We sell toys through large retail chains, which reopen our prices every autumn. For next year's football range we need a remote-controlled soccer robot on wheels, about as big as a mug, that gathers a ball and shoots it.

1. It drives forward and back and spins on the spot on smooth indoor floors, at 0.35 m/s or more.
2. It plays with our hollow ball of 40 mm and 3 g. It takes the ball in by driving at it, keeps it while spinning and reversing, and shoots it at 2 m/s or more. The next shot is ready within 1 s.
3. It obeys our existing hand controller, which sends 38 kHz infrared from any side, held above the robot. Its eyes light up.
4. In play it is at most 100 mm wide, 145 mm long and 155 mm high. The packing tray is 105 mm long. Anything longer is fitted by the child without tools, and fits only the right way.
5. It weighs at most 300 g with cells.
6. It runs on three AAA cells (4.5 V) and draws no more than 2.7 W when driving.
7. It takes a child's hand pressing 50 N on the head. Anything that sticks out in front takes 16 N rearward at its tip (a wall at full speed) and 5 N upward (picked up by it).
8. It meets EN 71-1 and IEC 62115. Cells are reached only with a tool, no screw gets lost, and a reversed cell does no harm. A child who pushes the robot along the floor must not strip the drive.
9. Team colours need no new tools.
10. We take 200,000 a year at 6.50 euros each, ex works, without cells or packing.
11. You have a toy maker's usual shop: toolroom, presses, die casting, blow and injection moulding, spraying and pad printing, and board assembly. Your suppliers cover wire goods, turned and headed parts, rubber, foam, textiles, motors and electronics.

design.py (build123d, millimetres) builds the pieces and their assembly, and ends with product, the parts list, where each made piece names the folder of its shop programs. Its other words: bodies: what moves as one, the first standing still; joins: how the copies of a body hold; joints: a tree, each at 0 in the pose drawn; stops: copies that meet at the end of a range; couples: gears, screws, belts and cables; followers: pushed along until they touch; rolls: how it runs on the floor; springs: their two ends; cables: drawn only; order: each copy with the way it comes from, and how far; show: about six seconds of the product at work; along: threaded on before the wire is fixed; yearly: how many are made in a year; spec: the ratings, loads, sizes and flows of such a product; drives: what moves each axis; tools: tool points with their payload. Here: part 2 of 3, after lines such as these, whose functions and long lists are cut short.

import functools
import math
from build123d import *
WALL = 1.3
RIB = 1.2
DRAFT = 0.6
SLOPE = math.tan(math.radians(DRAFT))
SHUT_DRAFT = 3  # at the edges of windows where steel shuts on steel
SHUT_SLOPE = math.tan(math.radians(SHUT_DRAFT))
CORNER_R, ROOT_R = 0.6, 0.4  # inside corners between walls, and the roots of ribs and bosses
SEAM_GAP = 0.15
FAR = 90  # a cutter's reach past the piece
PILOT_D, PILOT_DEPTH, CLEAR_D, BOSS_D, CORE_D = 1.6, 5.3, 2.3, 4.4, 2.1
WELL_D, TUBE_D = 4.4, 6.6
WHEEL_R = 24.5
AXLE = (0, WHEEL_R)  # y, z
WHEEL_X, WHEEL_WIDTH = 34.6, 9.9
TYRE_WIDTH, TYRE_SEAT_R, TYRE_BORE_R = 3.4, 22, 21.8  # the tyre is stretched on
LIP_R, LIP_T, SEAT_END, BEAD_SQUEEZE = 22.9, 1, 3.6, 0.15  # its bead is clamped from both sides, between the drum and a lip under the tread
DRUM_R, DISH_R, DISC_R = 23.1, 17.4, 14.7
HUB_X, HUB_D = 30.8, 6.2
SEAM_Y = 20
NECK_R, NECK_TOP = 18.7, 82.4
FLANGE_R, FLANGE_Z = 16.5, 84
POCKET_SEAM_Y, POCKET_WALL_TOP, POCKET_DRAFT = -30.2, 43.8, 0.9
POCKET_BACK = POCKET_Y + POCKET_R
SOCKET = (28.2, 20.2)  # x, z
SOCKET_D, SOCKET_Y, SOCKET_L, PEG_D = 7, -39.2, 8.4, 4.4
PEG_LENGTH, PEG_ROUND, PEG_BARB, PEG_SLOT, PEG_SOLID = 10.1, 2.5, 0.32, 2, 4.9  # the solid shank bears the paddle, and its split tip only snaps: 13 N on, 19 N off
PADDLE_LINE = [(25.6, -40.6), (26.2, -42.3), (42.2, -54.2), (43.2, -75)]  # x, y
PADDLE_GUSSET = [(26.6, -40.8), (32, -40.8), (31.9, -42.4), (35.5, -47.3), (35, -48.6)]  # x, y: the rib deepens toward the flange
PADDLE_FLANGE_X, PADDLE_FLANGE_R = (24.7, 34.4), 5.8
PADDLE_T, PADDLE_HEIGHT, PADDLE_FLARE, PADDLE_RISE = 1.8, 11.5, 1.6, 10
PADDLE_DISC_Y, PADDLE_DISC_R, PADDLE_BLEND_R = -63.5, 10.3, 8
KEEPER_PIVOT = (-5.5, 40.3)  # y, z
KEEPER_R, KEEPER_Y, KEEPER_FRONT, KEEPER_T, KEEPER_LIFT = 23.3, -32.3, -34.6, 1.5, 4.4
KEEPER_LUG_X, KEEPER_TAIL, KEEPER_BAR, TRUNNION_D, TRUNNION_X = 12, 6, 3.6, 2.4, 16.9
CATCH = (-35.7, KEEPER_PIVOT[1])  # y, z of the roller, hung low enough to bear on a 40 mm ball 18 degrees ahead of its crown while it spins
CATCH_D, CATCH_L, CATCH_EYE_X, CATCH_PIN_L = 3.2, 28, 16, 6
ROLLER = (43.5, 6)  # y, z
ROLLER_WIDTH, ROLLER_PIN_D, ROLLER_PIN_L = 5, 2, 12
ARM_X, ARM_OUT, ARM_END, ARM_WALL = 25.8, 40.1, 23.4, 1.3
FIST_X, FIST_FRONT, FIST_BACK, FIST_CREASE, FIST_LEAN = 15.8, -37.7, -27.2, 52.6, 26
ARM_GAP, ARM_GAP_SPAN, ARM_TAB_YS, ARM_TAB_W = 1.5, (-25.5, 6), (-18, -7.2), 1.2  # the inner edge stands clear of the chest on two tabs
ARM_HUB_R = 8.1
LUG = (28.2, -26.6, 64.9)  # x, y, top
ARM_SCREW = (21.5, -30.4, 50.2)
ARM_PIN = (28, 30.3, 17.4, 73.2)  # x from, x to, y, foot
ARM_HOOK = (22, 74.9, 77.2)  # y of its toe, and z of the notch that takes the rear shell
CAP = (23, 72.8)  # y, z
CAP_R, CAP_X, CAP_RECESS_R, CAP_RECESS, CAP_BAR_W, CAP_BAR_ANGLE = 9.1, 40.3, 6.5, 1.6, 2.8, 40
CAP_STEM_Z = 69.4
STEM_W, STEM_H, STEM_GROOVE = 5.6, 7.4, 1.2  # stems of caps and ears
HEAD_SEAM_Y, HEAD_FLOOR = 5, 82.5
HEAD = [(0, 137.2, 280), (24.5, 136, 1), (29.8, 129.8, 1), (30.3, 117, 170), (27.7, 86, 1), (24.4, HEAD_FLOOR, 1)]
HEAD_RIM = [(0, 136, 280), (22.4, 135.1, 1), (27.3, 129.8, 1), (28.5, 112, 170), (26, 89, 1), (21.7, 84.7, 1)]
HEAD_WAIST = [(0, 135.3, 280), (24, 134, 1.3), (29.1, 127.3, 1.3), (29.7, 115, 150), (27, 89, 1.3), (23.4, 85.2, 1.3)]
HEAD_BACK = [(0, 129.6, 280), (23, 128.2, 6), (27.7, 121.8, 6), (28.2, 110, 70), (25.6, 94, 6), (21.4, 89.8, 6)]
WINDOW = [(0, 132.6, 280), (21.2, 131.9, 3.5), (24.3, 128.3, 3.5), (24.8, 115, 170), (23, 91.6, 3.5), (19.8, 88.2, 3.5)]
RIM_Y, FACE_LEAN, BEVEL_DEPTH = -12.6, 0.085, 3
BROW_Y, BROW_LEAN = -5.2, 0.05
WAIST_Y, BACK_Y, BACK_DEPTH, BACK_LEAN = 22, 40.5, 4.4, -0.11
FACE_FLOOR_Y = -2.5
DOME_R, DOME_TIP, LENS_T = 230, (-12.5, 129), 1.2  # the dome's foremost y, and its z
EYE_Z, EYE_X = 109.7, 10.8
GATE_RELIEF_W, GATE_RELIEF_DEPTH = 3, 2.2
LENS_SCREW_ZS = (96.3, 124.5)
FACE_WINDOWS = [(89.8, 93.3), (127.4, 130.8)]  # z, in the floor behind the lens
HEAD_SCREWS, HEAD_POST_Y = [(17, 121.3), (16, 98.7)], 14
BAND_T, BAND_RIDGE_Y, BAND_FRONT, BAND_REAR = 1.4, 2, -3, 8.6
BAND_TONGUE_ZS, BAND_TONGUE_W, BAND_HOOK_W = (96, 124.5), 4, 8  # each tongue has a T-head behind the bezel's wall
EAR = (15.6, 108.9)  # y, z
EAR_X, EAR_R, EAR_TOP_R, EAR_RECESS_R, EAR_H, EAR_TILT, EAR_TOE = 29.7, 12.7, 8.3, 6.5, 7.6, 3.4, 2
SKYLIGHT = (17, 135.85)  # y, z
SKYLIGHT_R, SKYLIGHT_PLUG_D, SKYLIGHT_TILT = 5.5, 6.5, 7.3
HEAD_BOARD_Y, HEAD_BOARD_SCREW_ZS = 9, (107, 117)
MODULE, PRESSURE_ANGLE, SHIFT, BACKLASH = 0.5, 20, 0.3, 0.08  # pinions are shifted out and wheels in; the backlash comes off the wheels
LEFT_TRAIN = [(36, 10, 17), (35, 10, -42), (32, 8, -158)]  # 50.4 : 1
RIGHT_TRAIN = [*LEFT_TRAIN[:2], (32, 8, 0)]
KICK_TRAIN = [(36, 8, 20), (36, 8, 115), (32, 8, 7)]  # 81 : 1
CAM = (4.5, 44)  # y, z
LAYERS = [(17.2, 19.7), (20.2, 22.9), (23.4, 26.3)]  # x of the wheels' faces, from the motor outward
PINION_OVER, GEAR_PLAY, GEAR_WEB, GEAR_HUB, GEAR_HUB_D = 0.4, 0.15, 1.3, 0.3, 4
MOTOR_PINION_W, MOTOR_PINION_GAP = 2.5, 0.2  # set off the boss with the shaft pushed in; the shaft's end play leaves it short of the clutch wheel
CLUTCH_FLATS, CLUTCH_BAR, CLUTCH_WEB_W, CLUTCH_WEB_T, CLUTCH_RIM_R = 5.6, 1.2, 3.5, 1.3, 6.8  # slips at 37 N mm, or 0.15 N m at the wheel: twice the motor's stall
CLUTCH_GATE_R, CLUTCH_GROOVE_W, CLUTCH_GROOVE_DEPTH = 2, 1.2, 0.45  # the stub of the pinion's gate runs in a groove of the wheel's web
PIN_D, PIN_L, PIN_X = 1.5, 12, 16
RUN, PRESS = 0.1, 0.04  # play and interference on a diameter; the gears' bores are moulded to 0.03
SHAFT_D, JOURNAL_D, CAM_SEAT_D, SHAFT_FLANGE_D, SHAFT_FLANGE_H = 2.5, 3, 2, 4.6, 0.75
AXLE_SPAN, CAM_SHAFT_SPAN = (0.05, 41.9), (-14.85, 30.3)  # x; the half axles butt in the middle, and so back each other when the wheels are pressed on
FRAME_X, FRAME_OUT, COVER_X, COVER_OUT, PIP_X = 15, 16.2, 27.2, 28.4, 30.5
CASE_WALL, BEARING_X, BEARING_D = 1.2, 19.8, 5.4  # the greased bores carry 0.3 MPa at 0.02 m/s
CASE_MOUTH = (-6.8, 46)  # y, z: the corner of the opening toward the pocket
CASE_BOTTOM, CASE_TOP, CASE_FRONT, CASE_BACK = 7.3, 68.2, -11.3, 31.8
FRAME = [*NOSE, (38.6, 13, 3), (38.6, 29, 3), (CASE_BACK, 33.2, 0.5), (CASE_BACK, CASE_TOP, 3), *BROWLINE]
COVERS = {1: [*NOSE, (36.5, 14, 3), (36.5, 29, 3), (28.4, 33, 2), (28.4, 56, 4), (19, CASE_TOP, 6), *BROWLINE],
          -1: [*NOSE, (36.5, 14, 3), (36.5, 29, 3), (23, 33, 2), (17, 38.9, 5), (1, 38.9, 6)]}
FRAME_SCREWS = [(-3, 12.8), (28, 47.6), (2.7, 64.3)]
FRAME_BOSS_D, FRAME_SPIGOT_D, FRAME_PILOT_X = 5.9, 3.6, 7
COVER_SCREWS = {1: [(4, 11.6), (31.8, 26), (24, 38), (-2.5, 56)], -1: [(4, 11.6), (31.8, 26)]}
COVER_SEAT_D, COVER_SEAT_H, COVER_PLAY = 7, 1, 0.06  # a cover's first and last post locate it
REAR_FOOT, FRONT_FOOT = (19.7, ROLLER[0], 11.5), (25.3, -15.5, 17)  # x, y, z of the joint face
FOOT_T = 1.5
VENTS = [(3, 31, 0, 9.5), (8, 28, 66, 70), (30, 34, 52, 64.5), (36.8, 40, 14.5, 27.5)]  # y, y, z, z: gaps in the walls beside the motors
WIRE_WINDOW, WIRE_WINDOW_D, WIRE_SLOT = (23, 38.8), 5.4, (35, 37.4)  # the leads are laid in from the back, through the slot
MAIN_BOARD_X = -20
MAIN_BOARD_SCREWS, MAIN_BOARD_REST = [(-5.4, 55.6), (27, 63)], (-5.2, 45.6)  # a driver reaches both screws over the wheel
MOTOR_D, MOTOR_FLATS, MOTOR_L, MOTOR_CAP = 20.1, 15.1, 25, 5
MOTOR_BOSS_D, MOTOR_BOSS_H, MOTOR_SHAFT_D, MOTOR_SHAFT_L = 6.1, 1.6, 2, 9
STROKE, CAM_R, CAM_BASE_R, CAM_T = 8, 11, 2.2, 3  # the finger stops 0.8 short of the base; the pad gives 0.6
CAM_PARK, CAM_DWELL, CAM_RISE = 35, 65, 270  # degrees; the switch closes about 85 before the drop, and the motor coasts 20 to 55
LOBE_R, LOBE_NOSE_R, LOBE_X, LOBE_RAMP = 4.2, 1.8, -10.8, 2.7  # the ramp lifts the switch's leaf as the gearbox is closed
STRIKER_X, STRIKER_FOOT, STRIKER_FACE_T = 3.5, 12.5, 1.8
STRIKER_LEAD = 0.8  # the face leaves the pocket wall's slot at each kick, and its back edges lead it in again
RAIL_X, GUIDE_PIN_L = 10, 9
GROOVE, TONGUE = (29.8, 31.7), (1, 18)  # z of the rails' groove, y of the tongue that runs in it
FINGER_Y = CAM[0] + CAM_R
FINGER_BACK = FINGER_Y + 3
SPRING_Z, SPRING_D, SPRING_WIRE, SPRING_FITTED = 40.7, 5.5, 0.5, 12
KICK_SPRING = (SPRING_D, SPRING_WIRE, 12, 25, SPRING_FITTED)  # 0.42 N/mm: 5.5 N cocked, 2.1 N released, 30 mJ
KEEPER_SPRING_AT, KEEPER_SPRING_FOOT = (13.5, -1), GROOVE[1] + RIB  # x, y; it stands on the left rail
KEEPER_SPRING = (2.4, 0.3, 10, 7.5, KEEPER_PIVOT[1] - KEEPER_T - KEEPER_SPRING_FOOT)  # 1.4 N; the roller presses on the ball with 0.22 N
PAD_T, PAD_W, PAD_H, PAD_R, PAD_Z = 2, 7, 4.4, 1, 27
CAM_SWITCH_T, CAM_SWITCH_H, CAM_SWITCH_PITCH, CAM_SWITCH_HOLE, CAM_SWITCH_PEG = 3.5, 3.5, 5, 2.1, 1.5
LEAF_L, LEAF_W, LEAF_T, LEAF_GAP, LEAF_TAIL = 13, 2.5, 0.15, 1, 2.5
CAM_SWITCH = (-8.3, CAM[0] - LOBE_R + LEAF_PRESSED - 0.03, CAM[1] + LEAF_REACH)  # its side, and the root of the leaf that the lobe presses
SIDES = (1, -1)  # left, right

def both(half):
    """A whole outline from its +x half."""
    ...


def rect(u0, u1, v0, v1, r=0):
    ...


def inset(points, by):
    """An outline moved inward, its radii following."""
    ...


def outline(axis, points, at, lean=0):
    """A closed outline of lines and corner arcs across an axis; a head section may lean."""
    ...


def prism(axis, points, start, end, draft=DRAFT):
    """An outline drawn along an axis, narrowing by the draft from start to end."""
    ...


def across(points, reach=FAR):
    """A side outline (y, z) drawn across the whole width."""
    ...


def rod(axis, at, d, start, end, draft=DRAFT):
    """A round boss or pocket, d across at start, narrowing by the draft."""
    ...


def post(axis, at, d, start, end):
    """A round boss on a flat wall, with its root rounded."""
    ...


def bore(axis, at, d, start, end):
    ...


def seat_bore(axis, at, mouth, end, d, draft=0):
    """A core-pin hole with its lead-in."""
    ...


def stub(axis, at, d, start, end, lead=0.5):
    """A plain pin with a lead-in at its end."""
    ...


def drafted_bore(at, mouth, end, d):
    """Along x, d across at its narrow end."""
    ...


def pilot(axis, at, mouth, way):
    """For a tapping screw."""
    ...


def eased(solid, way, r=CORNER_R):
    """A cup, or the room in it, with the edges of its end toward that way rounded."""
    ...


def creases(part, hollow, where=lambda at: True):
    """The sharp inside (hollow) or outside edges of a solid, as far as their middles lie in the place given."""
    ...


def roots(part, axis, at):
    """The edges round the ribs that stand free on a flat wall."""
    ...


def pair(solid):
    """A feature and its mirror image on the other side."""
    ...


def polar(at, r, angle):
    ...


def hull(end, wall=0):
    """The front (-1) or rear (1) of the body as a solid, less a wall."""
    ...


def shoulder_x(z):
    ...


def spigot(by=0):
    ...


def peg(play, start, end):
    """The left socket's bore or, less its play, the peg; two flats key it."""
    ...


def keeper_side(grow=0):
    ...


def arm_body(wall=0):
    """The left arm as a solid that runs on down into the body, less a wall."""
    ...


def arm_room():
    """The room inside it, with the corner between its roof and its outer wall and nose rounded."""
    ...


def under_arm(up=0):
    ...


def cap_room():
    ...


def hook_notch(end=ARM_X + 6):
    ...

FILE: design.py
def arm_gap(up=0):
    """Between the arm's inner edge and the chest."""
    ends = [ARM_GAP_SPAN[0], *(y + way * ARM_TAB_W / 2 for y in ARM_TAB_YS for way in (-1, 1)), ARM_GAP_SPAN[1]]
    chest = Pos(0, 0, ARM_GAP + up) * hull(-1, -SEAM_GAP)
    return [chest & prism("z", rect(ARM_X - 3, ARM_X + ARM_WALL + 1, y0, y1), 50, 85) for y0, y1 in zip(ends[::2], ends[1::2])]


def arm_hub():
    """The round shoulder inside the cap, which lies over the deck."""
    return bore("x", CAP, 2 * ARM_HUB_R, ARM_X, 32) & prism("z", rect(ARM_X + 0.5, 33, 10, 35), ARM_HOOK[2], 85)


def make_left_arm():
    lug_x, lug_y, lug_top = LUG
    screw_x, screw_y, screw_z = ARM_SCREW
    pin_x0, pin_x1, pin_y, pin_z = ARM_PIN
    with BuildPart() as lug:
        add(prism("z", rect(lug_x - 3, lug_x + 3, lug_y - 3.9, lug_y + 3.9, 2.4), 59, lug_top, 15))
        fillet(lug.faces().sort_by(Axis.Z)[-1].edges(), 0.6)
        add(prism("z", rect(ARM_X + 0.3, ARM_OUT, FIST_FRONT, 0), 59, 70), mode=Mode.INTERSECT)
    with BuildPart() as arm:
        add([arm_body(), lug.part, arm_hub()])
        add(arm_room(), mode=Mode.SUBTRACT)
        add([under_arm(), hull(-1, -SEAM_GAP)], mode=Mode.SUBTRACT)
        add(arm_gap(), mode=Mode.SUBTRACT)
        add(cap_room(), mode=Mode.SUBTRACT)
        add(rod("z", (screw_x, screw_y), BOSS_D + 0.2, 60.4, screw_z) & arm_body(ARM_WALL / 2))
        add(pilot("z", (screw_x, screw_y), screw_z, 1), mode=Mode.SUBTRACT)
        add(prism("z", rect(pin_x0, pin_x1, pin_y, ARM_HOOK[0]), 78.6, pin_z))
        add(hook_notch(), mode=Mode.SUBTRACT)
    return arm.part


def make_right_arm():
    with BuildPart() as arm:
        add(make_left_arm())
        mirror(about=Plane.YZ, mode=Mode.REPLACE)
    return arm.part


def stem_grooves(x_out, x_in, z, lean=0):
    """The two grooves of a stem that take a shell's wall; they widen toward +y, where their side core leaves."""
    grooves = []
    for way in (1, -1):
        near, far = z + way * (STEM_H / 2 - STEM_GROOVE), z + way * (STEM_H / 2 + 0.5)
        section = [(x + lean * (h - z), h) for x, h in ((x_out, near), (x_out, far), (x_in, far), (x_in, near))]
        grooves.append(prism("y", section, -STEM_W / 2 - 0.01, STEM_W / 2 + 0.01, -DRAFT))
    return grooves


def stem(z, start, end):
    """A hollow stem along x."""
    outside = rect(-STEM_W / 2, STEM_W / 2, z - STEM_H / 2, z + STEM_H / 2)
    return prism("x", outside, start, end) - prism("x", rect(-1.6, 1.6, z - 1.3, z + 1.3), end - 1, start - 1)


def cap_seat():
    """Where the leaning shoulder lies for the cap: x at its axis, x at its stem, and the lean."""
    return shoulder_x(CAP[1]) + SEAM_GAP, shoulder_x(CAP_STEM_Z) + SEAM_GAP, shoulder_x(1) - shoulder_x(0)


def cap_grooves():
    _, x, lean = cap_seat()
    return stem_grooves(x - 0.1, x - WALL - 0.3, CAP_STEM_Z - CAP[1], lean)


def make_shoulder_cap():
    """On its axis, at its true x."""
    seat, stem_x, lean = cap_seat()
    floor = CAP_X - CAP_RECESS
    with BuildPart() as bar:  # an arched bar across the recess
        with BuildSketch(Plane.XY.rotated((CAP_BAR_ANGLE, 0, 0))):
            with BuildLine():
                ThreePointArc((floor - 0.4, -CAP_RECESS_R - 0.6), (CAP_X - 0.1, 0), (floor - 0.4, CAP_RECESS_R + 0.6))
                Polyline((floor - 0.4, CAP_RECESS_R + 0.6), (floor - 1, CAP_RECESS_R + 0.6), (floor - 1, -CAP_RECESS_R - 0.6), (floor - 0.4, -CAP_RECESS_R - 0.6))
            make_face()
        extrude(amount=CAP_BAR_W / 2, both=True)
        fillet(bar.edges().filter_by(GeomType.CIRCLE), 0.5)
    with BuildPart() as cap:
        add(rod("x", (0, 0), 2 * CAP_R, 30, CAP_X))
        fillet(cap.edges().sort_by(Axis.X)[-1], 0.7)
        add(rod("x", (0, 0), 2 * CAP_RECESS_R, CAP_X, floor, 12), mode=Mode.SUBTRACT)
        add(bar.part)
        add(rod("x", (0, 0), 2 * (CAP_R - RIB), 29, floor - RIB), mode=Mode.SUBTRACT)
        add(prism("y", [(seat - 12 * lean, -12), (seat + 12 * lean, 12), (20, 12), (20, -12)], -12, 12, 0), mode=Mode.SUBTRACT)
        add(stem(CAP_STEM_Z - CAP[1], CAP_X - 2, stem_x - WALL - 2.6))
        add(cap_grooves(), mode=Mode.SUBTRACT)
    return cap.part


def make_wheel():
    """Along z, from its inner edge."""
    top, hub = WHEEL_WIDTH, HUB_X - WHEEL_X
    with BuildPart() as wheel:
        with BuildSketch(Plane.XZ) as section:
            with BuildLine():
                Polyline((0, hub), (HUB_D / 2 - 0.15, hub), (HUB_D / 2, top - 1.4), (DISC_R - 1, top - 1.7), (DISC_R, top - 3.2), (DISH_R + 0.5, top - 3.2), (TYRE_SEAT_R - 1.6, top - 3.9), (TYRE_SEAT_R - RIB, 0),
                         (LIP_R, 0), (LIP_R, LIP_T - 0.05), (TYRE_SEAT_R, LIP_T), (TYRE_SEAT_R, SEAT_END), (DRUM_R, SEAT_END + 0.05), (DRUM_R - 0.05, top - 3.7))
                ThreePointArc((DRUM_R - 0.05, top - 3.7), (DRUM_R - 0.45, top - 2.7), (DRUM_R - 1.4, top - 2.15))
                Polyline((DRUM_R - 1.4, top - 2.15), (DISH_R, top - 1.1), (DISH_R - 0.5, top - 1.8), (DISC_R + 0.7, top - 1.8), (DISC_R, top - 0.4))
                RadiusArc((DISC_R, top - 0.4), (1, top), -270)
                Polyline((1, top), (0, top), (0, hub))
            make_face()
            fillet(section.vertices().filter_by_position(Axis.X, HUB_D / 2, TYRE_SEAT_R - 1.5), 0.5)
        revolve(axis=Axis.Z)
        spoke = prism("z", rect(2, TYRE_SEAT_R - 1, -RIB / 2, RIB / 2), top - 1.1, 3.5) - prism("y", rect(DISC_R - 0.1, FAR, top - 2.8, top), -RIB, RIB, 0)
        add([spoke.rotate(Axis.Z, 60 * k) for k in range(6)])
        fillet(creases(wheel.part, True, lambda at: math.hypot(at.X, at.Y) < TYRE_SEAT_R - 1 and at.Z > 3.6), ROOT_R)
        add(seat_bore("z", (0, 0), hub, AXLE_SPAN[1] - WHEEL_X, SHAFT_D - PRESS), mode=Mode.SUBTRACT)
    return wheel.part


def make_tyre():
    edge, end = SEAT_END - TYRE_WIDTH, SEAT_END + BEAD_SQUEEZE
    bead, step = LIP_T - BEAD_SQUEEZE, LIP_R + TYRE_BORE_R - TYRE_SEAT_R
    with BuildPart() as tyre:
        with BuildSketch(Plane.XZ) as section:
            Polygon((TYRE_BORE_R, bead), (step, bead), (step, edge), (WHEEL_R, edge), (WHEEL_R, end), (TYRE_BORE_R, end), align=None)
            fillet(section.vertices().group_by(Axis.X)[-1], 1.2)
        revolve(axis=Axis.Z)
    return tyre.part


def paddle_strip(inner, outer):
    """The paddle's plan, from inner to outer of its middle line."""
    line = [Vector(*p) for p in PADDLE_LINE]
    ways = [(b - a).normalized() for a, b in zip(line, line[1:])]
    normals = [Vector(-w.Y, w.X) for w in (ways[0], *ways, ways[-1])]
    mitres = [(a + b) / (1 + a.dot(b)) for a, b in zip(normals, normals[1:])]
    edge = lambda by: [((p + m * by).X, (p + m * by).Y, r and r + way * by) for p, m, r, way in zip(line, mitres, (0, 0, 5, 0), (0, 0, 1, 0))]
    return [*edge(inner), *reversed(edge(outer))]


def paddle_z(y):
    return SOCKET[1] + (PADDLE_LINE[0][1] - y) * math.tan(math.radians(PADDLE_RISE))


def paddle_band(half, end, flare=0):
    """A side outline along the paddle's rising middle line."""
    start = SOCKET_Y
    return [(start, paddle_z(start) - half), (end, paddle_z(end) - half), (end, paddle_z(end) + half + flare), (start, paddle_z(start) + half)]


def paddle_flange():
    """The D-shaped root that stands against the socket; its back is drafted both ways from the peg."""
    (x, z), (inner, outer), r = SOCKET, PADDLE_FLANGE_X, PADDLE_FLANGE_R
    shape = [(inner, z - r + 0.1), (x, z - r), (outer, z - r + 0.1, r - 0.2), (outer, z + r - 0.1, r - 0.2), (x, z + r), (inner, z + r - 0.1)]
    plan = [(inner - 1, SOCKET_Y - 0.06), (x, SOCKET_Y), (outer + 1, SOCKET_Y - 0.09), (outer + 1, SOCKET_Y - PADDLE_T + 0.1), (inner - 1, SOCKET_Y - PADDLE_T - 0.05)]
    return prism("y", shape, SOCKET_Y + 1, SOCKET_Y - 3, 0) & prism("z", plan, 5, 45, 0)


def make_left_paddle():
    tip, crest, barb_d = PADDLE_DISC_Y - PADDLE_DISC_R, SOCKET_Y + SOCKET_L + 0.5, PEG_D + 2 * PEG_BARB
    barb = rod("y", SOCKET, barb_d, crest, crest - 0.6, 40).fuse(rod("y", SOCKET, barb_d, crest, SOCKET_Y + PEG_LENGTH, 28))
    with BuildPart() as side:
        with BuildSketch(Plane.YZ.offset(20)) as blade:
            Polygon(*paddle_band(PADDLE_HEIGHT / 2, PADDLE_DISC_Y, PADDLE_FLARE), align=None)
            with Locations((PADDLE_DISC_Y, paddle_z(PADDLE_DISC_Y) + 0.7)):
                Circle(PADDLE_DISC_R)
            fillet(blade.vertices().filter_by_position(Axis.X, PADDLE_DISC_Y, SOCKET_Y - 1), PADDLE_BLEND_R)
        extrude(amount=30)
        draft(side.faces().sort_by(Axis.X)[1:-1], Plane.YZ.offset(20), DRAFT)
    with BuildPart() as paddle:
        add(prism("z", paddle_strip(-PADDLE_T / 2, PADDLE_T / 2), 5, 45, 0))
        add(side.part, mode=Mode.INTERSECT)
        add(prism("z", paddle_strip(-PADDLE_T / 2, PADDLE_T / 2 + 1.1), 5, 45, 0) & prism("x", paddle_band(1.1, tip - 0.5), 20, 50))  # rib
        add(paddle_flange())
        add(prism("x", paddle_band(1.1, tip), 20, 50) & prism("z", PADDLE_GUSSET, 5, 45, 0))
        add([peg(RUN, SOCKET_Y - 1, crest), rod("y", SOCKET, PEG_D + 0.8, SOCKET_Y - 0.15, SOCKET_Y + 0.45, 40)])
        add(barb & prism("y", rect(SOCKET[0] - 0.7, SOCKET[0] + 0.7, 0, 40), SOCKET_Y, 0, 0))
        add(prism("x", rect(SOCKET_Y + PEG_SOLID, 0, SOCKET[1] - PEG_SLOT / 2, SOCKET[1] + PEG_SLOT / 2, 0.8), 20, 40, 0), mode=Mode.SUBTRACT)
    return paddle.part


def make_right_paddle():
    with BuildPart() as paddle:
        add(make_left_paddle())
        mirror(about=Plane.YZ, mode=Mode.REPLACE)
    return paddle.part


def make_ball_keeper():
    pivot_y, pivot_z = KEEPER_PIVOT
    centre, top = (0, KEEPER_Y), pivot_z + KEEPER_T
    catch_y, gap = CATCH[0], CATCH_L / 2 + 0.15
    eye = rect(catch_y - KEEPER_T - 0.1, KEEPER_FRONT + 1.5, pivot_z - KEEPER_T, top)
    with BuildPart() as keeper:
        add(rod("z", centre, 2 * KEEPER_R, pivot_z, 25))
        add(rod("z", centre, 2 * (KEEPER_R - KEEPER_T), pivot_z, 24, -DRAFT), mode=Mode.SUBTRACT)
        add(keeper_side(), mode=Mode.INTERSECT)
        add(bore("z", centre, 2 * KEEPER_R, pivot_z, top) - bore("z", centre, 2 * KEEPER_R - 9, pivot_z, top))
        add(prism("z", rect(-KEEPER_LUG_X, KEEPER_LUG_X, -30, 0), top + 1, 20, -DRAFT), mode=Mode.SUBTRACT)
        add(prism("z", rect(-30, 30, -60, KEEPER_FRONT), 20, 50, 0), mode=Mode.SUBTRACT)
        add(prism("z", rect(-21, 21, KEEPER_FRONT, KEEPER_FRONT + KEEPER_BAR), pivot_z, top, 0))
        # two eyes for the roller's pins
        add(prism("z", rect(-gap, gap, -60, catch_y + CATCH_D / 2 + 0.4), 20, 50, 0), mode=Mode.SUBTRACT)
        add(pair(prism("x", [(*p[:2], 1.4 if p[0] < catch_y else 0) for p in eye], gap, CATCH_EYE_X, 0)))
        add(pair(seat_bore("x", CATCH, CATCH_EYE_X, gap, PIN_D - PRESS)), mode=Mode.SUBTRACT)
        add(pair(prism("y", [(KEEPER_R - 1.1, top + 0.2), (KEEPER_R + 0.2, top + 0.2), (KEEPER_R + 0.2, top - 1.1)], -40, -20, 0)), mode=Mode.SUBTRACT)
        for side, tail in zip(SIDES, (KEEPER_TAIL, TRUNNION_D)):  # lugs
            add(prism("x", rect(-15, pivot_y + tail, pivot_z - KEEPER_T, top, 0.5), side * (KEEPER_LUG_X + 0.3), side * (FRAME_X - 0.2), 0))
        add(pair(stub("x", KEEPER_PIVOT, TRUNNION_D, FRAME_X - 1, TRUNNION_X)))
        add(rod("z", KEEPER_SPRING_AT, KEEPER_SPRING[0] - 2 * KEEPER_SPRING[1] + PRESS, pivot_z - KEEPER_T, KEEPER_SPRING_FOOT + 1, 1.5))  # grips and guides the spring
    return keeper.part


def make_keeper_roller():
    with BuildPart() as roller:
        Cylinder(CATCH_D / 2, CATCH_L)
        add([seat_bore("z", (0, 0), way * CATCH_L / 2, way * (CATCH_EYE_X - CATCH_PIN_L - 0.3), PIN_D + RUN) for way in (1, -1)], mode=Mode.SUBTRACT)
    return roller.part


# ---------------------------------------------------------------- head

def section(half, by, y, lean=0):
    return outline("y", inset(both(half), by), y, lean)

@functools.cache
def bezel_body(wall=0):
    """The front of the head as a solid; the room inside it ends behind the rim's bevel."""
    brow = [section(HEAD, 0.65 + wall, BROW_Y, BROW_LEAN), section(HEAD, 0.12 + wall, BROW_Y + 0.9, BROW_LEAN)]
    rim = section(HEAD_RIM, wall * 0.75, RIM_Y + 2.9 * wall, FACE_LEAN)
    return Solid.make_loft([rim, *brow, section(HEAD, wall, HEAD_SEAM_Y)], True)


def face_recess(grow=0):
    """The bevel inside the rim and the pocket that takes the lens."""
    sections = [section(WINDOW, -grow, RIM_Y + BEVEL_DEPTH, FACE_LEAN), section(WINDOW, 0.1 - grow, FACE_FLOOR_Y + grow)]
    rim = [(*p[:2], q[2]) for p, q in zip(inset(both(HEAD_RIM), 0.9), both(WINDOW))]
    recess = Solid.make_loft([outline("y", [(*p[:2], p[2] if p[2] > 9 else 0.8) for p in rim], RIM_Y - 0.01, FACE_LEAN)] * (not grow) + sections, True)
    return eased(recess, BACK, CORNER_R + grow)


def gate_relief():
    """A notch in the pocket's wall, behind the lens, that clears the stub of the lens's gate."""
    sill = WINDOW[-1][1]
    return prism("y", rect(-GATE_RELIEF_W / 2, GATE_RELIEF_W / 2, sill - RIB - 0.5, sill + 0.1), FACE_FLOOR_Y - GATE_RELIEF_DEPTH, FACE_FLOOR_Y + RIB + 0.5, -2 * SHUT_DRAFT)


def band_tongues(grow, start, end):
    """Where the band's tongues reach through the bezel's rim."""
    half = BAND_TONGUE_W / 2 + grow
    boxes = [rect(-half, half, 134.6, 137.6), *(rect(side * x, side * (x + 2.6), z - half, z + half) for side in SIDES for x, z in zip((26.4, 27.9), BAND_TONGUE_ZS))]
    return [prism("y", box, start, end, 0) for box in boxes]


def band_hooks():
    """The tongues' T-heads, which slide in behind the bezel's wall."""
    half, start, end = BAND_HOOK_W / 2, BAND_RIDGE_Y, HEAD_SEAM_Y - 0.1
    ring = prism("y", inset(both(HEAD), WALL + SEAM_GAP), start, end, 0) - prism("y", inset(both(HEAD), WALL + SEAM_GAP + RIB), start, end, 0)
    boxes = [rect(-half, half, 130, 140), *(rect(side * 20, side * 35, z - half, z + half) for side in SIDES for z in BAND_TONGUE_ZS)]
    return [ring & prism("y", box, start, end, 0) for box in boxes]


def ear_slot(grow):
    half = STEM_H / 2 - STEM_GROOVE + grow
    return EAR[1] - half, EAR[1] + half


def make_bezel():
    floor = FACE_FLOOR_Y + RIB
    light_box = rect(-20.8, 20.8, EYE_Z - 7.6, EYE_Z + 7.6, 2)
    with BuildPart() as bezel:
        add(bezel_body())
        add(bezel_body(WALL) - face_recess(RIB), mode=Mode.SUBTRACT)
        add([face_recess(), gate_relief()], mode=Mode.SUBTRACT)
        # light box, posts and the fingers that keep the ears in
        add(prism("y", light_box, floor - 0.1, HEAD_SEAM_Y))
        fillet(roots(bezel.part, Axis.Y, floor), CORNER_R)
        add(pair(prism("y", rect(2.3, 19.5, EYE_Z - 6.3, EYE_Z + 6.3, 1), FACE_FLOOR_Y - 0.5, HEAD_SEAM_Y + 1, -DRAFT)), mode=Mode.SUBTRACT)
        add(prism("y", rect(-1.1, 1.1, EYE_Z - 6.3, EYE_Z + 6.3), floor + 0.2, HEAD_SEAM_Y + 1, -DRAFT), mode=Mode.SUBTRACT)
        for z in HEAD_BOARD_SCREW_ZS:
            add(rod("y", (0, z), BOSS_D + 0.1, floor - 0.1, HEAD_BOARD_Y))
            add([pilot("y", (0, z), HEAD_BOARD_Y, -1), rod("y", (0, z), CORE_D, FACE_FLOOR_Y, HEAD_BOARD_Y - PILOT_DEPTH - 1.2)], mode=Mode.SUBTRACT)
        for at in HEAD_SCREWS:
            add(pair(post("y", at, BOSS_D + 0.2, floor, HEAD_POST_Y)))
            add([*pair(pilot("y", at, HEAD_POST_Y, -1)), *pair(rod("y", at, CORE_D, FACE_FLOOR_Y, HEAD_POST_Y - PILOT_DEPTH - 1.2))], mode=Mode.SUBTRACT)
        for low, high in FACE_WINDOWS:
            add(prism("y", rect(-12.5, 12.5, low, high, 1), FACE_FLOOR_Y - 0.5, floor + 0.5, -DRAFT), mode=Mode.SUBTRACT)
        for z in LENS_SCREW_ZS:
            add(bore("y", (0, z), CLEAR_D, FACE_FLOOR_Y - 1, floor + 1), mode=Mode.SUBTRACT)
        add(pair(prism("y", rect(EAR_X - 1.45, EAR_X - 0.25, *ear_slot(0)), HEAD_SEAM_Y - 0.5, EAR[0] - STEM_W / 2 - 0.1)))
        add(band_tongues(0.1, BAND_RIDGE_Y - 0.1, HEAD_SEAM_Y + 1), mode=Mode.SUBTRACT)
    return bezel.part


@functools.cache
def rear_head_body(wall=0):
    """The back of the head with the collar that stands on the neck, less a wall."""
    back = [section(HEAD_BACK, wall, BACK_Y - 0.3 * wall, BACK_LEAN)]
    rounding = [section(HEAD_BACK, wall + (BACK_DEPTH - wall) * (1 - math.cos(a)), BACK_Y - 0.3 * wall + (BACK_DEPTH - 0.7 * wall) * math.sin(a), BACK_LEAN) for a in (0.5, 0.95, 1.4)]
    keel = both([(0, SEAM_Y + NECK_R), (NECK_R, SEAM_Y + NECK_R, NECK_R - 1), (NECK_R + 0.4, HEAD_SEAM_Y - 2 * wall)])[1:]
    with BuildPart() as head:
        add(Solid.make_loft([section(HEAD, wall, HEAD_SEAM_Y), section(HEAD_WAIST, wall, WAIST_Y), *back]))
        add(Solid.make_loft(back + rounding))
        add(prism("z", inset(keel, wall), 80, 94 + wall, 0) & prism("y", rect(-30, 30, HEAD_FLOOR - 0.05 + wall, 100), HEAD_SEAM_Y, 45))
    return head.part


def rear_head_slots():
    """For the neck's spigot and the ears' stems."""
    notch = [p for p in spigot(-0.1) if p[1] >= SEAM_Y - 0.1]
    flare = SEAM_Y * SHUT_SLOPE
    return [prism("z", [(notch[0][0] + flare, 0), *notch, (notch[-1][0] - flare, 0)], 80, FLANGE_Z + 1.5, 0),
            *pair(prism("y", rect(27, 31, *ear_slot(0.1)), EAR[0] + STEM_W / 2 + 0.1, HEAD_SEAM_Y - 1, -SHUT_DRAFT))]


def make_rear_head():
    with BuildPart() as head:
        add(rear_head_body())
        add(rear_head_body(WALL), mode=Mode.SUBTRACT)
        for at in HEAD_SCREWS:  # screw tubes
            add(pair(rod("y", at, TUBE_D + 0.7, 48, HEAD_POST_Y - 1) & rear_head_body(WALL / 2)))
            add(pair(rod("y", at, WELL_D, HEAD_POST_Y + WALL, 50, -DRAFT)), mode=Mode.SUBTRACT)
            add(pair(bore("y", at, CLEAR_D, HEAD_POST_Y - 1, HEAD_POST_Y + 3)), mode=Mode.SUBTRACT)
            add(pair(bore("y", at, BOSS_D + 0.05, HEAD_POST_Y - 2, HEAD_POST_Y)), mode=Mode.SUBTRACT)
        add(rear_head_slots(), mode=Mode.SUBTRACT)
        add(bore("z", (0, SKYLIGHT[0]), SKYLIGHT_PLUG_D + RUN, 132, 140), mode=Mode.SUBTRACT)
    return head.part


BAND_SIDE = [(BAND_FRONT, 145), (BAND_FRONT, 98.6), (5.2, 90.5), (5.4, 86.6), (14.4, 85.3), (14.1, 97), (EAR[0], EAR[1]), (18.6, EAR[1] + EAR_R + 1.2), (BAND_REAR, 127.8), (BAND_REAR, 145)]  # y, z


def make_head_band():
    with BuildPart() as band:
        for end in (BAND_FRONT - 1, 22):
            add(prism("y", inset(both(HEAD), -0.08 - BAND_T), BAND_RIDGE_Y, end) - prism("y", inset(both(HEAD), -0.08), BAND_RIDGE_Y, end, -DRAFT))
        add(across(BAND_SIDE), mode=Mode.INTERSECT)
        ear = EAR_R + 0.25
        add(across([(EAR[0] - ear, EAR[1] - ear + 0.1, ear - 0.3), (30, EAR[1] - ear - 0.3), (30, EAR[1] + ear + 0.3), (EAR[0] - ear, EAR[1] + ear - 0.1, ear - 0.3)]), mode=Mode.SUBTRACT)
        add([*band_tongues(0, BAND_RIDGE_Y, HEAD_SEAM_Y - 0.1), *band_hooks()])
    return band.part


def ear_grooves():
    return stem_grooves(-0.07, -WALL - 0.5, 0)


def make_ear():
    """Along x, from the head's side."""
    with BuildPart() as ear:
        with BuildSketch() as profile:
            with BuildLine():
                Polyline((0, EAR_R - RIB), (0, EAR_R), (2, EAR_R - 0.1), (EAR_H, EAR_TOP_R), (EAR_H, EAR_RECESS_R + 0.3), (EAR_H - 1.3, EAR_RECESS_R - 0.3), (EAR_H - 1.1, 0),
                         (EAR_H - 2.6, 0), (EAR_H - 2.6, EAR_TOP_R + 0.3), (1.5, EAR_R - RIB - 0.1), close=True)
            make_face()
            fillet([corner for corner in profile.vertices() if corner.X > 1 and corner.Y > 1], 0.6)
        revolve(axis=Axis.X)
        add(stem(0, EAR_H - 2.2, -WALL - 1.7))
        add(ear_grooves(), mode=Mode.SUBTRACT)
    return ear.part


def dome(depth):
    """The ball that the face is part of, so deep under its surface."""
    y, z = DOME_TIP
    return Solid.make_sphere(DOME_R - depth, Plane((0, y + DOME_R, z), x_dir=(0, 1, 0), z_dir=(1, 0, 0)))


@functools.cache
def lens_body(wall=0):
    with BuildPart() as lens:
        add(prism("y", inset(both(WINDOW), 0.25 + wall), FACE_FLOOR_Y, -15))
        add(dome(wall), mode=Mode.INTERSECT)
        fillet(lens.faces().filter_by(GeomType.SPHERE).edges(), 2.8 - wall)
    return lens.part


def make_face_lens():
    """One translucent green shell, painted black; the paint's mask leaves the eyes clear."""
    with BuildPart() as lens:
        add(lens_body())
        chamfer(lens.faces().sort_by(Axis.Y)[-1].edges(), 0.4)  # clears the round corner of its pocket
        add(lens_body(LENS_T), mode=Mode.SUBTRACT)
        for z in LENS_SCREW_ZS:
            add(rod("y", (0, z), BOSS_D, -13, FACE_FLOOR_Y) & dome(LENS_T / 2))
            add(pilot("y", (0, z), FACE_FLOOR_Y, -1), mode=Mode.SUBTRACT)
    return lens.part


def make_receiver_window():
    """Under the middle of its rim; it leans with the crown."""
    with BuildPart() as blister:
        add(bore("z", (0, 0), 2 * SKYLIGHT_R, 0, 1.2))
        fillet(blister.edges().sort_by(Axis.Z)[-1], 0.7)
    with BuildPart() as window:
        add(blister.part.rotate(Axis.X, -SKYLIGHT_TILT))
        add(bore("z", (0, 0), SKYLIGHT_PLUG_D, 0.6, -2))
        add(rod("z", (0, 0), SKYLIGHT_PLUG_D, -2, -2.4, 35))
        add(bore("z", (0, 0), SKYLIGHT_PLUG_D - 2.8, -0.3, -3), mode=Mode.SUBTRACT)
    return window.part


# ---------------------------------------------------------------- gears

def train(start, stages):
    """The shafts of a train from its output to its motor: place, and the angle of a tooth."""
    shafts = [(start, 0)]
    for wheel, pinion, way in stages:
        at, angle = shafts[-1]
        shafts.append((polar(at, MODULE * (wheel + pinion) / 2, way), way + 180 + (180 + (way - angle) * wheel) / pinion))
    return shafts


TRAINS = {"left": (1, AXLE, LEFT_TRAIN), "right": (-1, AXLE, RIGHT_TRAIN), "kick": (1, CAM, KICK_TRAIN)}
OUTPUT, SECOND, FIRST, MOTOR = ({name: train(start, stages)[k] for name, (_, start, stages) in TRAINS.items()} for k in range(4))
MOTOR_TURN = {"left": 0, "right": 90, "kick": 0}  # how its flats lie


def trains_of(side):
    return [name for name in TRAINS if TRAINS[name][0] == side]


def root_r(count, shift):
    return MODULE * (count / 2 - 1.25 + shift)


def teeth(count, shift, start, end):
    """A spur gear with involute flanks."""
    alpha = math.radians(PRESSURE_ANGLE)
    pitch, root = MODULE * count / 2, root_r(count, shift)
    base, tip = pitch * math.cos(alpha), pitch + MODULE * (1 + shift)
    involute = lambda a: math.tan(a) - a
    thickness = MODULE * (math.pi / 2 + 2 * shift * math.tan(alpha)) - BACKLASH * (shift < 0)
    half = lambda r: math.degrees(thickness / (2 * pitch) + involute(alpha) - involute(math.acos(min(base / r, 1))))
    point = lambda r, tooth, hand: Vector(*polar((0, 0), r, 360 * tooth / count + hand * half(r)), start)
    edges = []
    for k in range(count):
        for hand in (-1, 1):
            edges.append(Edge.make_line(point(root, k, hand), point(base, k, hand)))
            edges.append(Edge.make_three_point_arc(*(point(r, k, hand) for r in (base, (base + tip) / 2, tip))))
        edges += [Edge.make_line(point(tip, k, -1), point(tip, k, 1)), Edge.make_line(point(root, k, 1), point(root, k + 1, -1))]
    return Solid.extrude(Face(Wire(edges)), (0, 0, end - start))


def gear_wheel(count, layer, hub_d):
    """A toothed rim on a web, cored on its inner face."""
    low, high = LAYERS[layer]
    recess = rod("z", (0, 0), 2 * (root_r(count, -SHIFT) - GEAR_WEB), low, high - GEAR_WEB, 2) - rod("z", (0, 0), hub_d, low, high, -2)
    return teeth(count, -SHIFT, low, high) - recess


def gear_span(layer):
    """From the hub's face to the pinion's, of the compound gear whose wheel lies in a layer."""
    return LAYERS[layer][1] - GEAR_WEB - GEAR_HUB, LAYERS[layer + 1][1] + PINION_OVER


def compound_gear(stages, layer):
    low, high = gear_span(layer)
    with BuildPart() as gear:
        add(gear_wheel(stages[2 - layer][0], layer, GEAR_HUB_D))
        add(bore("z", (0, 0), GEAR_HUB_D + 1, LAYERS[layer][0], low), mode=Mode.SUBTRACT)
        add(teeth(stages[1 - layer][1], SHIFT, LAYERS[layer][1], high))
        add(bore("z", (0, 0), PIN_D + RUN, low, high), mode=Mode.SUBTRACT)
        add(rod("z", (0, 0), PIN_D + RUN + 0.5, low, low + 0.3, 45), mode=Mode.SUBTRACT)
    return gear.part


def make_drive_first_gear():
    return compound_gear(LEFT_TRAIN, 0)


def make_drive_second_gear():
    """The slip clutch's wheel: two spring bars across its rim grip the pinion's octagon, and click round it when a wheel is forced."""
    (low, high), near, span = LAYERS[1], (CLUTCH_FLATS - PRESS) / 2, CLUTCH_RIM_R + 0.1
    with BuildPart() as gear:
        add(teeth(LEFT_TRAIN[1][0], -SHIFT, low, high))
        with BuildSketch(Plane.XY.offset(low)) as windows:
            Circle(CLUTCH_RIM_R)
            with Locations(*[(0, way * (near + CLUTCH_BAR / 2)) for way in (1, -1)]):
                Rectangle(2 * span, CLUTCH_BAR, mode=Mode.SUBTRACT)
            fillet(windows.vertices(), 0.5)
        extrude(amount=high - low, mode=Mode.SUBTRACT)
        add(prism("z", rect(-span, span, -CLUTCH_WEB_W / 2, CLUTCH_WEB_W / 2), low, low + CLUTCH_WEB_T, 0))
        with BuildSketch(Plane.XY.offset(low + CLUTCH_WEB_T)):
            Circle(CLUTCH_GATE_R + CLUTCH_GROOVE_W / 2)
            Circle(CLUTCH_GATE_R - CLUTCH_GROOVE_W / 2, mode=Mode.SUBTRACT)
        extrude(amount=-CLUTCH_GROOVE_DEPTH, mode=Mode.SUBTRACT)
        add(seat_bore("z", (0, 0), low, high, PIN_D + RUN), mode=Mode.SUBTRACT)
    return gear.part


def make_clutch_pinion():
    low, face, high = LAYERS[1][0] + CLUTCH_WEB_T, LAYERS[1][1] + RUN, gear_span(1)[1]
    with BuildPart() as pinion:
        with BuildSketch(Plane.XY.offset(low)):
            RegularPolygon(CLUTCH_FLATS / 2, 8, major_radius=False, rotation=22.5)
        extrude(amount=face - low)
        chamfer(pinion.faces().sort_by(Axis.Z)[0].edges(), 0.3)
        add(teeth(LEFT_TRAIN[0][1], SHIFT, face, high))
        add(seat_bore("z", (0, 0), low, high, PIN_D + RUN), mode=Mode.SUBTRACT)
    return pinion.part


def make_pinion():
    low = FRAME_X + MOTOR_BOSS_H + MOTOR_PINION_GAP
    high = low + MOTOR_PINION_W
    with BuildPart() as pinion:
        add(teeth(LEFT_TRAIN[2][1], SHIFT, low, high))
        add(seat_bore("z", (0, 0), low, high, MOTOR_SHAFT_D - PRESS), mode=Mode.SUBTRACT)
    return pinion.part


def make_kick_first_gear():
    return compound_gear(KICK_TRAIN, 0)


def make_kick_second_gear():
    return compound_gear(KICK_TRAIN, 1)


def make_output_gear():
    with BuildPart() as gear:
        add(gear_wheel(LEFT_TRAIN[0][0], 2, HUB_D))
        add(seat_bore("z", (0, 0), *reversed(LAYERS[2]), SHAFT_D - PRESS), mode=Mode.SUBTRACT)
    return gear.part


def shaft_end(d, at, way):
    """r, z of a chamfered end, in the order of rising z."""
    return [(0, at), (d / 2 - 0.3, at), (d / 2, at - 0.4 * way)][::-way]


def shaft_flange():
    """r, z from the output gear's seat, over the flange that it is pressed against, to the journal in the cover."""
    low, high, r = LAYERS[2][1], LAYERS[2][1] + SHAFT_FLANGE_H, SHAFT_FLANGE_D / 2
    return [(SHAFT_D / 2, low), (r, low), (r, high - 0.15), (r - 0.15, high), (JOURNAL_D / 2, high)]


def half_axle_profile():
    inner, outer = AXLE_SPAN
    return [*shaft_end(SHAFT_D, inner, -1), *shaft_flange(), (JOURNAL_D / 2, PIP_X - 0.1), (SHAFT_D / 2, HUB_X + 0.1), *shaft_end(SHAFT_D, outer, 1)]


def cam_shaft_profile():
    inner, outer = CAM_SHAFT_SPAN
    return [*shaft_end(CAM_SEAT_D, inner, -1), (CAM_SEAT_D / 2, CAM_T / 2 - 0.3), (SHAFT_D / 2, CAM_T / 2), *shaft_flange(), *shaft_end(JOURNAL_D, outer, 1)]


def turned(profile):
    """A piece that is round about z."""
    with BuildPart() as piece:
        with BuildSketch(Plane.XZ):
            Polygon(*(p[:2] for p in profile), align=None)
        revolve(axis=Axis.Z)
    return piece.part


def make_half_axle():
    """Knurled on both sides of its flange: the output gear goes on from the inner end, the wheel from the outer."""
    return turned(half_axle_profile())


def make_cam_shaft():
    """Knurled under the output gear, which passes freely over the cam's thinner knurl."""
    return turned(cam_shaft_profile())


# ---------------------------------------------------------------- gearbox

def foot_section(foot, front, back):
    return rect(front, back, foot[2] - 0.03, foot[2] + FOOT_T + 0.03)


def foot_slot(foot):
    x, y, z = foot
    return prism("x", rect(y - CLEAR_D / 2, y + CLEAR_D / 2, z - 1, z + 3), x - CLEAR_D / 2, x + 5, -DRAFT)


def cheeks(name):
    """Two ribs against a motor's flats."""
    (y, z), near = MOTOR[name][0], MOTOR_FLATS / 2 + RUN
    spans = [(-3.5, 3.5, way * near, way * (near + RIB)) for way in (1, -1)]
    return [prism("x", rect(y + c, y + d, z + a, z + b) if MOTOR_TURN[name] else rect(y + a, y + b, z + c, z + d), FRAME_X, FRAME_X - 6) for a, b, c, d in spans]


def cam_switch_holes():
    """For its peg and its screw."""
    _, y, z = CAM_SWITCH
    return [(y - LEAF_GAP / 2 + k * CAM_SWITCH_PITCH, z + CAM_SWITCH_H / 2) for k in range(2)]


def rail():
    """It guides the striker; its top has a ramp for the keeper's spring."""
    (low, high), front, back = GROOVE, CASE_MOUTH[0] + 0.3, TONGUE[1] + 1.6
    return prism("x", [(front, low - RIB), (back, low - RIB), (back, high + RIB), (front + 2, high + RIB), (front, high + 0.7)], FRAME_X, RAIL_X)


def rail_groove():
    """With a lead-in."""
    groove = rect(-20, TONGUE[1] + 0.25, *GROOVE)
    return [prism("x", groove, FRAME_X, 0, -DRAFT), prism("x", groove, RAIL_X + 0.8, RAIL_X - 0.1, -22)]


def spring_cup(grow=0):
    """y, z of the kick spring's cup where it reaches across the joint into the right frame."""
    half = SPRING_D / 2 + RIB + grow
    return CASE_BACK - 5.1 - grow, CASE_BACK - 0.2 + 5 * grow, SPRING_Z - half, SPRING_Z + half


def gearbox_frame(side):
    """Half of the gearbox, drawn on the left."""
    pivot_y, pivot_z = KEEPER_PIVOT
    roller_y, roller_z = ROLLER
    pad_y = FINGER_Y - STROKE - PAD_T + (FRAME_X - PAD_W / 2) * SLOPE
    pocket = SPRING_D / 2 + 0.15
    with BuildPart() as frame:
        add(prism("x", FRAME, FRAME_X, 0))
        add([eased(prism("x", inset(FRAME, CASE_WALL), FRAME_X, -1, -DRAFT), LEFT), prism("x", rect(-20, CASE_MOUTH[0], 0, CASE_MOUTH[1]), FRAME_X, -1, -DRAFT)], mode=Mode.SUBTRACT)
        add(prism("x", rect(-20, pivot_y, GROOVE[1], CASE_MOUTH[1]), FRAME_X, -1, -DRAFT), mode=Mode.SUBTRACT)  # the plate is flat round the keeper's bearing
        add([prism("x", rect(*vent), FRAME_X - 2, -1, -DRAFT) for vent in VENTS], mode=Mode.SUBTRACT)
        add(prism("x", FRAME, FRAME_X, FRAME_OUT, 0))
        # tail, with the foot
        add(prism("x", [(36, REAR_FOOT[2] - 0.03), (roller_y + 3, REAR_FOOT[2] - 0.03), (roller_y + 3, REAR_FOOT[2] + 3, 0.5), (36, REAR_FOOT[2] + 8)], FRAME_X, FRAME_OUT, 0))
        add(prism("x", foot_section(REAR_FOOT, roller_y - 3, roller_y + 2.9), FRAME_OUT, REAR_FOOT[0] + 2.7) - foot_slot(REAR_FOOT))
        # the striker's rail and stop, the side of the spring's pocket, the motors' cheeks and the keeper's bearing
        add(rail())
        add(prism("x", rect(pad_y - 1.8, pad_y, PAD_Z - PAD_H / 2 - 0.2, PAD_Z + PAD_H / 2 + 0.2), FRAME_X, 0))
        add(prism("x", rect(-4, pad_y - 1, PAD_Z + 0.3, GROOVE[0] - 1.1), FRAME_X, 2))
        add(prism("x", rect(CASE_BACK - 5.3, CASE_BACK - 0.7, SPRING_Z - 0.6, SPRING_Z + 0.6), FRAME_X, pocket + 0.1))
        add([cheek for name in trains_of(side) for cheek in cheeks(name)])
        fillet(roots(frame.part, Axis.X, FRAME_X), ROOT_R)
        add(rail_groove(), mode=Mode.SUBTRACT)
        add(seat_bore("x", KEEPER_PIVOT, FRAME_X, FRAME_OUT, TRUNNION_D + 0.2), mode=Mode.SUBTRACT)
        # motors of this side stand on the plate; those of the other side end in sockets
        for name in trains_of(-side):
            add(post("x", MOTOR[name][0], MOTOR_BOSS_D + 2.6, FRAME_X, MOTOR_L - FRAME_X + 0.25))
            add(drafted_bore(MOTOR[name][0], MOTOR_L - FRAME_X + 0.25, FRAME_X, MOTOR_BOSS_D + 0.02), mode=Mode.SUBTRACT)
        for name in trains_of(side):
            add(seat_bore("x", MOTOR[name][0], FRAME_X, FRAME_OUT, MOTOR_BOSS_D + RUN), mode=Mode.SUBTRACT)
            add(post("x", OUTPUT[name][0], BEARING_D, FRAME_OUT, BEARING_X))
            add(drafted_bore(OUTPUT[name][0], BEARING_X, FRAME_X, SHAFT_D + RUN), mode=Mode.SUBTRACT)
            for layer, (at, _) in enumerate((FIRST[name], SECOND[name])):
                face = (LAYERS[1][0] if layer and name != "kick" else gear_span(layer)[0]) - GEAR_PLAY
                add(post("x", at, GEAR_HUB_D, FRAME_OUT, face))
                add(drafted_bore(at, face, PIN_X, PIN_D + RUN / 2), mode=Mode.SUBTRACT)
        for at in COVER_SCREWS[side]:
            add(post("x", at, BOSS_D, FRAME_OUT, COVER_X))
            add([pilot("x", at, COVER_X, -1), rod("x", at, CORE_D, FRAME_X, COVER_X - PILOT_DEPTH - 1.2)], mode=Mode.SUBTRACT)
        add([post("x", at, FRAME_BOSS_D, FRAME_X, 0) for at in FRAME_SCREWS])
        for at in FRAME_SCREWS:
            if side > 0:
                add(rod("x", at, FRAME_SPIGOT_D, 0, -1.2, 3))
                add([rod("x", at, PILOT_D + 0.1, -2, FRAME_PILOT_X), rod("x", at, CLEAR_D + 0.3, FRAME_OUT, FRAME_PILOT_X)], mode=Mode.SUBTRACT)
            else:
                add([seat_bore("x", at, 0, 1.3, FRAME_SPIGOT_D + RUN), rod("x", at, CLEAR_D + 0.2, 0, FRAME_OUT)], mode=Mode.SUBTRACT)
        if side > 0:
            # the keeper's rest begins over its pivot, so the spring keeps its whole lever while the trunnions have play
            add(prism("x", rect(pivot_y, pivot_y + KEEPER_TAIL, pivot_z + KEEPER_T, pivot_z + KEEPER_T + 2.2), FRAME_OUT, KEEPER_LUG_X + 0.3, 0))
            add(prism("x", rect(roller_y - 0.7, roller_y + 0.7, roller_z - 0.6, REAR_FOOT[2] + 2), FRAME_X + 0.6, ROLLER_PIN_L / 2 + 0.2))  # keeps the tail roller's pin from sliding out
            # this half holds the whole end of the kick spring while the gearbox is open
            front = spring_cup()[0]
            for z0, z1 in ((pocket, pocket + 1.5), (-pocket - RIB, -pocket)):
                add(prism("x", rect(front - 0.2, CASE_BACK - 0.7, SPRING_Z + z0, SPRING_Z + z1), FRAME_X, 0))
            add(prism("x", rect(CASE_BACK - 1.4, CASE_BACK - 0.5, SPRING_Z - 3.5, SPRING_Z + 3.5), FRAME_X, 0))
            add(prism("x", rect(*spring_cup()), 0, -SPRING_D / 2) - prism("x", rect(front - 1, CASE_BACK - 1.24, SPRING_Z - pocket - 0.16, SPRING_Z + pocket + 0.16), 0, -SPRING_D, -DRAFT))
        else:
            add([prism("x", rect(*spring_cup(0.1)), SPRING_D / 2 + 0.1, -1, -DRAFT), prism("x", rect(WIRE_WINDOW[0], CASE_BACK + 1, *WIRE_SLOT), FRAME_OUT, -1, -DRAFT)], mode=Mode.SUBTRACT)
            add(post("x", CAM, BEARING_D - 0.6, FRAME_X, 0.2 - LOBE_X))
            add(drafted_bore(CAM, 0.2 - LOBE_X, FRAME_X, CAM_SEAT_D + RUN), mode=Mode.SUBTRACT)
            peg_at, screw_at = cam_switch_holes()
            seat = -CAM_SWITCH[0]
            add([post("x", peg_at, BOSS_D - 0.6, FRAME_X, seat), post("x", screw_at, BOSS_D, FRAME_X, seat)])
            add([seat_bore("x", peg_at, seat, seat + 4, CAM_SWITCH_PEG + RUN, DRAFT), pilot("x", screw_at, seat, 1)], mode=Mode.SUBTRACT)
            add(post("x", MAIN_BOARD_REST, BOSS_D - 2, FRAME_OUT, -MAIN_BOARD_X))
            for at in MAIN_BOARD_SCREWS:
                add(post("x", at, BOSS_D, FRAME_OUT, -MAIN_BOARD_X))
                add(pilot("x", at, -MAIN_BOARD_X, -1), mode=Mode.SUBTRACT)
            add(bore("x", WIRE_WINDOW, WIRE_WINDOW_D, FRAME_X, FRAME_OUT), mode=Mode.SUBTRACT)
            mirror(about=Plane.YZ, mode=Mode.REPLACE)
    return frame.part


def make_left_frame():
    return gearbox_frame(1)


def make_right_frame():
    return gearbox_frame(-1)


def clear_of_pocket():
    """What the cover's foot loses to the pocket's wall."""
    return prism("z", [(FRAME_OUT, CASE_FRONT - 0.8), (FRAME_OUT + 9, CASE_FRONT - 10.6), (FRAME_OUT, CASE_FRONT - 10.6)], 0, 50, 0)

def gear_cover(side):
    """Drawn on the left."""
    with BuildPart() as cover:
        add(eased(prism("x", COVERS[side], FRAME_OUT, COVER_OUT), LEFT, CORNER_R + CASE_WALL))
        add(prism("x", foot_section(FRONT_FOOT, FRONT_FOOT[1] - 3.2, CASE_FRONT + 1), FRAME_OUT, COVER_OUT).cut(foot_slot(FRONT_FOOT), clear_of_pocket()))
        add(eased(prism("x", inset(COVERS[side], CASE_WALL), FRAME_OUT, COVER_X), LEFT), mode=Mode.SUBTRACT)
        for name in trains_of(side):
            for layer, (at, _) in enumerate((FIRST[name], SECOND[name])):
                face = gear_span(layer)[1] + GEAR_PLAY
                add([rod("x", at, GEAR_HUB_D, COVER_X, face), rod("x", at, GEAR_HUB_D, COVER_OUT, COVER_OUT + 0.8)])
                add(seat_bore("x", at, face, PIN_X + PIN_L + GEAR_PLAY, PIN_D + RUN / 2), mode=Mode.SUBTRACT)
            add(rod("x", OUTPUT[name][0], BEARING_D, COVER_OUT, PIP_X))
            add(seat_bore("x", OUTPUT[name][0], COVER_X, PIP_X, JOURNAL_D + RUN), mode=Mode.SUBTRACT)
        for at in (COVER_SCREWS[side][0], COVER_SCREWS[side][-1]):
            mouth_x = COVER_X - COVER_SEAT_H
            add(rod("x", at, COVER_SEAT_D, COVER_X, mouth_x))
            add(seat_bore("x", at, mouth_x, COVER_X, BOSS_D - 2 * SLOPE * (mouth_x - FRAME_OUT) + COVER_PLAY), mode=Mode.SUBTRACT)
        add([bore("x", at, CLEAR_D, COVER_X, COVER_OUT) for at in COVER_SCREWS[side]], mode=Mode.SUBTRACT)
        if side < 0:
            mirror(about=Plane.YZ, mode=Mode.REPLACE)
    return cover.part


def make_left_cover():
    return gear_cover(1)


def make_right_cover():
    return gear_cover(-1)


# ---------------------------------------------------------------- kicker and tail roller

def make_cam():
    """Along z. The snail draws the striker back and drops it; the lobe presses the parking switch."""
    top, foot = CAM_DWELL - CAM_PARK, CAM_DWELL - CAM_PARK + CAM_RISE
    at = lambda r, angle: polar((0, 0), r, angle)
    with BuildPart() as cam:
        with BuildSketch(Plane.XY.offset(-CAM_T / 2)):
            with BuildLine():
                CenterArc((0, 0), CAM_R, -CAM_PARK, CAM_DWELL)
                Spline(*(at(CAM_R - (CAM_R - CAM_BASE_R) * k / 18, top + CAM_RISE * k / 18) for k in range(19)))
                CenterArc((0, 0), CAM_BASE_R, foot, 360 - CAM_DWELL - CAM_RISE)
                Line(at(CAM_BASE_R, -CAM_PARK), at(CAM_R, -CAM_PARK))
            make_face()
        extrude(amount=CAM_T)
        add(rod("z", (0, 0), 2 * CAM_BASE_R - 0.04, -CAM_T / 2, LOBE_X))
        ramp = Solid.make_cone(CAM_BASE_R - 0.3, LOBE_R + 0.1, LOBE_RAMP, Plane.XY.offset(LOBE_X)).fuse(bore("z", (0, 0), 2 * LOBE_R + 0.2, LOBE_X + LOBE_RAMP, 0))
        add(rod("z", (LOBE_NOSE_R - LOBE_R, 0), 2 * LOBE_NOSE_R + 0.08, -CAM_T / 2, LOBE_X) & ramp)
        add(seat_bore("z", (0, 0), CAM_T / 2, LOBE_X, CAM_SEAT_D - PRESS), mode=Mode.SUBTRACT)
    return cam.part


def make_striker():
    back = POCKET_BACK + STRIKER_FACE_T
    under, over = GROOVE[0] - 0.3, GROOVE[1] + 0.3
    with BuildPart() as striker:
        add(pair(prism("x", rect(POCKET_BACK, back, STRIKER_FOOT, POCKET_WALL_TOP), 0, STRIKER_X)))  # face
        chamfer([striker.faces().sort_by(Axis.X)[end].edges().sort_by(Axis.Y)[-1] for end in (0, -1)], STRIKER_LEAD)
        add(across(rect(back - 0.5, FINGER_BACK, under, over), 2))  # bar
        add(across([(back - 0.5, STRIKER_FOOT + 3), (TONGUE[0] - 2, under), (back - 0.5, under)], 0.8))  # gussets
        add(across([(back - 0.5, POCKET_WALL_TOP - 1), (back - 0.5, over), (back + 3.2, over)], 0.8))
        add(across([(FINGER_BACK, PAD_Z - 1.5), (FINGER_BACK + 2, under), (FINGER_BACK + 2, over), (FINGER_BACK, SPRING_Z - SPRING_D / 2 - 0.3)], 1.2))
        add(pair(prism("x", rect(*TONGUE, *GROOVE), 0, FRAME_X - 0.2)))  # the tongue that runs in the rails
        chamfer([edge for end in (0, -1) for edge in striker.faces().sort_by(Axis.X)[end].edges()], 0.35)
        add(across(rect(FINGER_Y, FINGER_BACK, PAD_Z - PAD_H / 2, CAM[1]), 3))  # finger for the cam above, lug for the pad below
        add(rod("y", (0, SPRING_Z), SPRING_D - 2 * SPRING_WIRE - 0.6, FINGER_BACK, FINGER_BACK + GUIDE_PIN_L, 3))  # keeps the spring straight
    return striker.part


def coil(sizes):
    d, wire, _, _, fitted = sizes
    with BuildPart() as spring:
        add(bore("z", (0, 0), d, 0, fitted) - bore("z", (0, 0), d - 2 * wire, 0, fitted))
    return spring.part


def make_kick_spring():
    return coil(KICK_SPRING)


def make_keeper_spring():
    return coil(KEEPER_SPRING)


def make_stop_pad():
    with BuildPart() as pad:
        with BuildSketch():
            RectangleRounded(PAD_W, PAD_H, PAD_R)
        extrude(amount=PAD_T)
    return pad.part


def make_tail_roller():
    r, half, hub = ROLLER[1], ROLLER_WIDTH / 2, ROLLER_PIN_D / 2 + RUN
    with BuildPart() as roller:
        with BuildSketch(Plane.XZ):
            with BuildLine():
                side = [(hub, half), (hub + 1.2, half), (hub + 1.3, GEAR_WEB / 2), (r - 1.6, GEAR_WEB / 2), (r - 1.5, half), (r - 0.4, half)]
                Polyline(*reversed(side), *((x, -z) for x, z in side))
                ThreePointArc((r - 0.4, -half), (r, 0), (r - 0.4, half))
            make_face()
        revolve(axis=Axis.Z)
    return roller.part
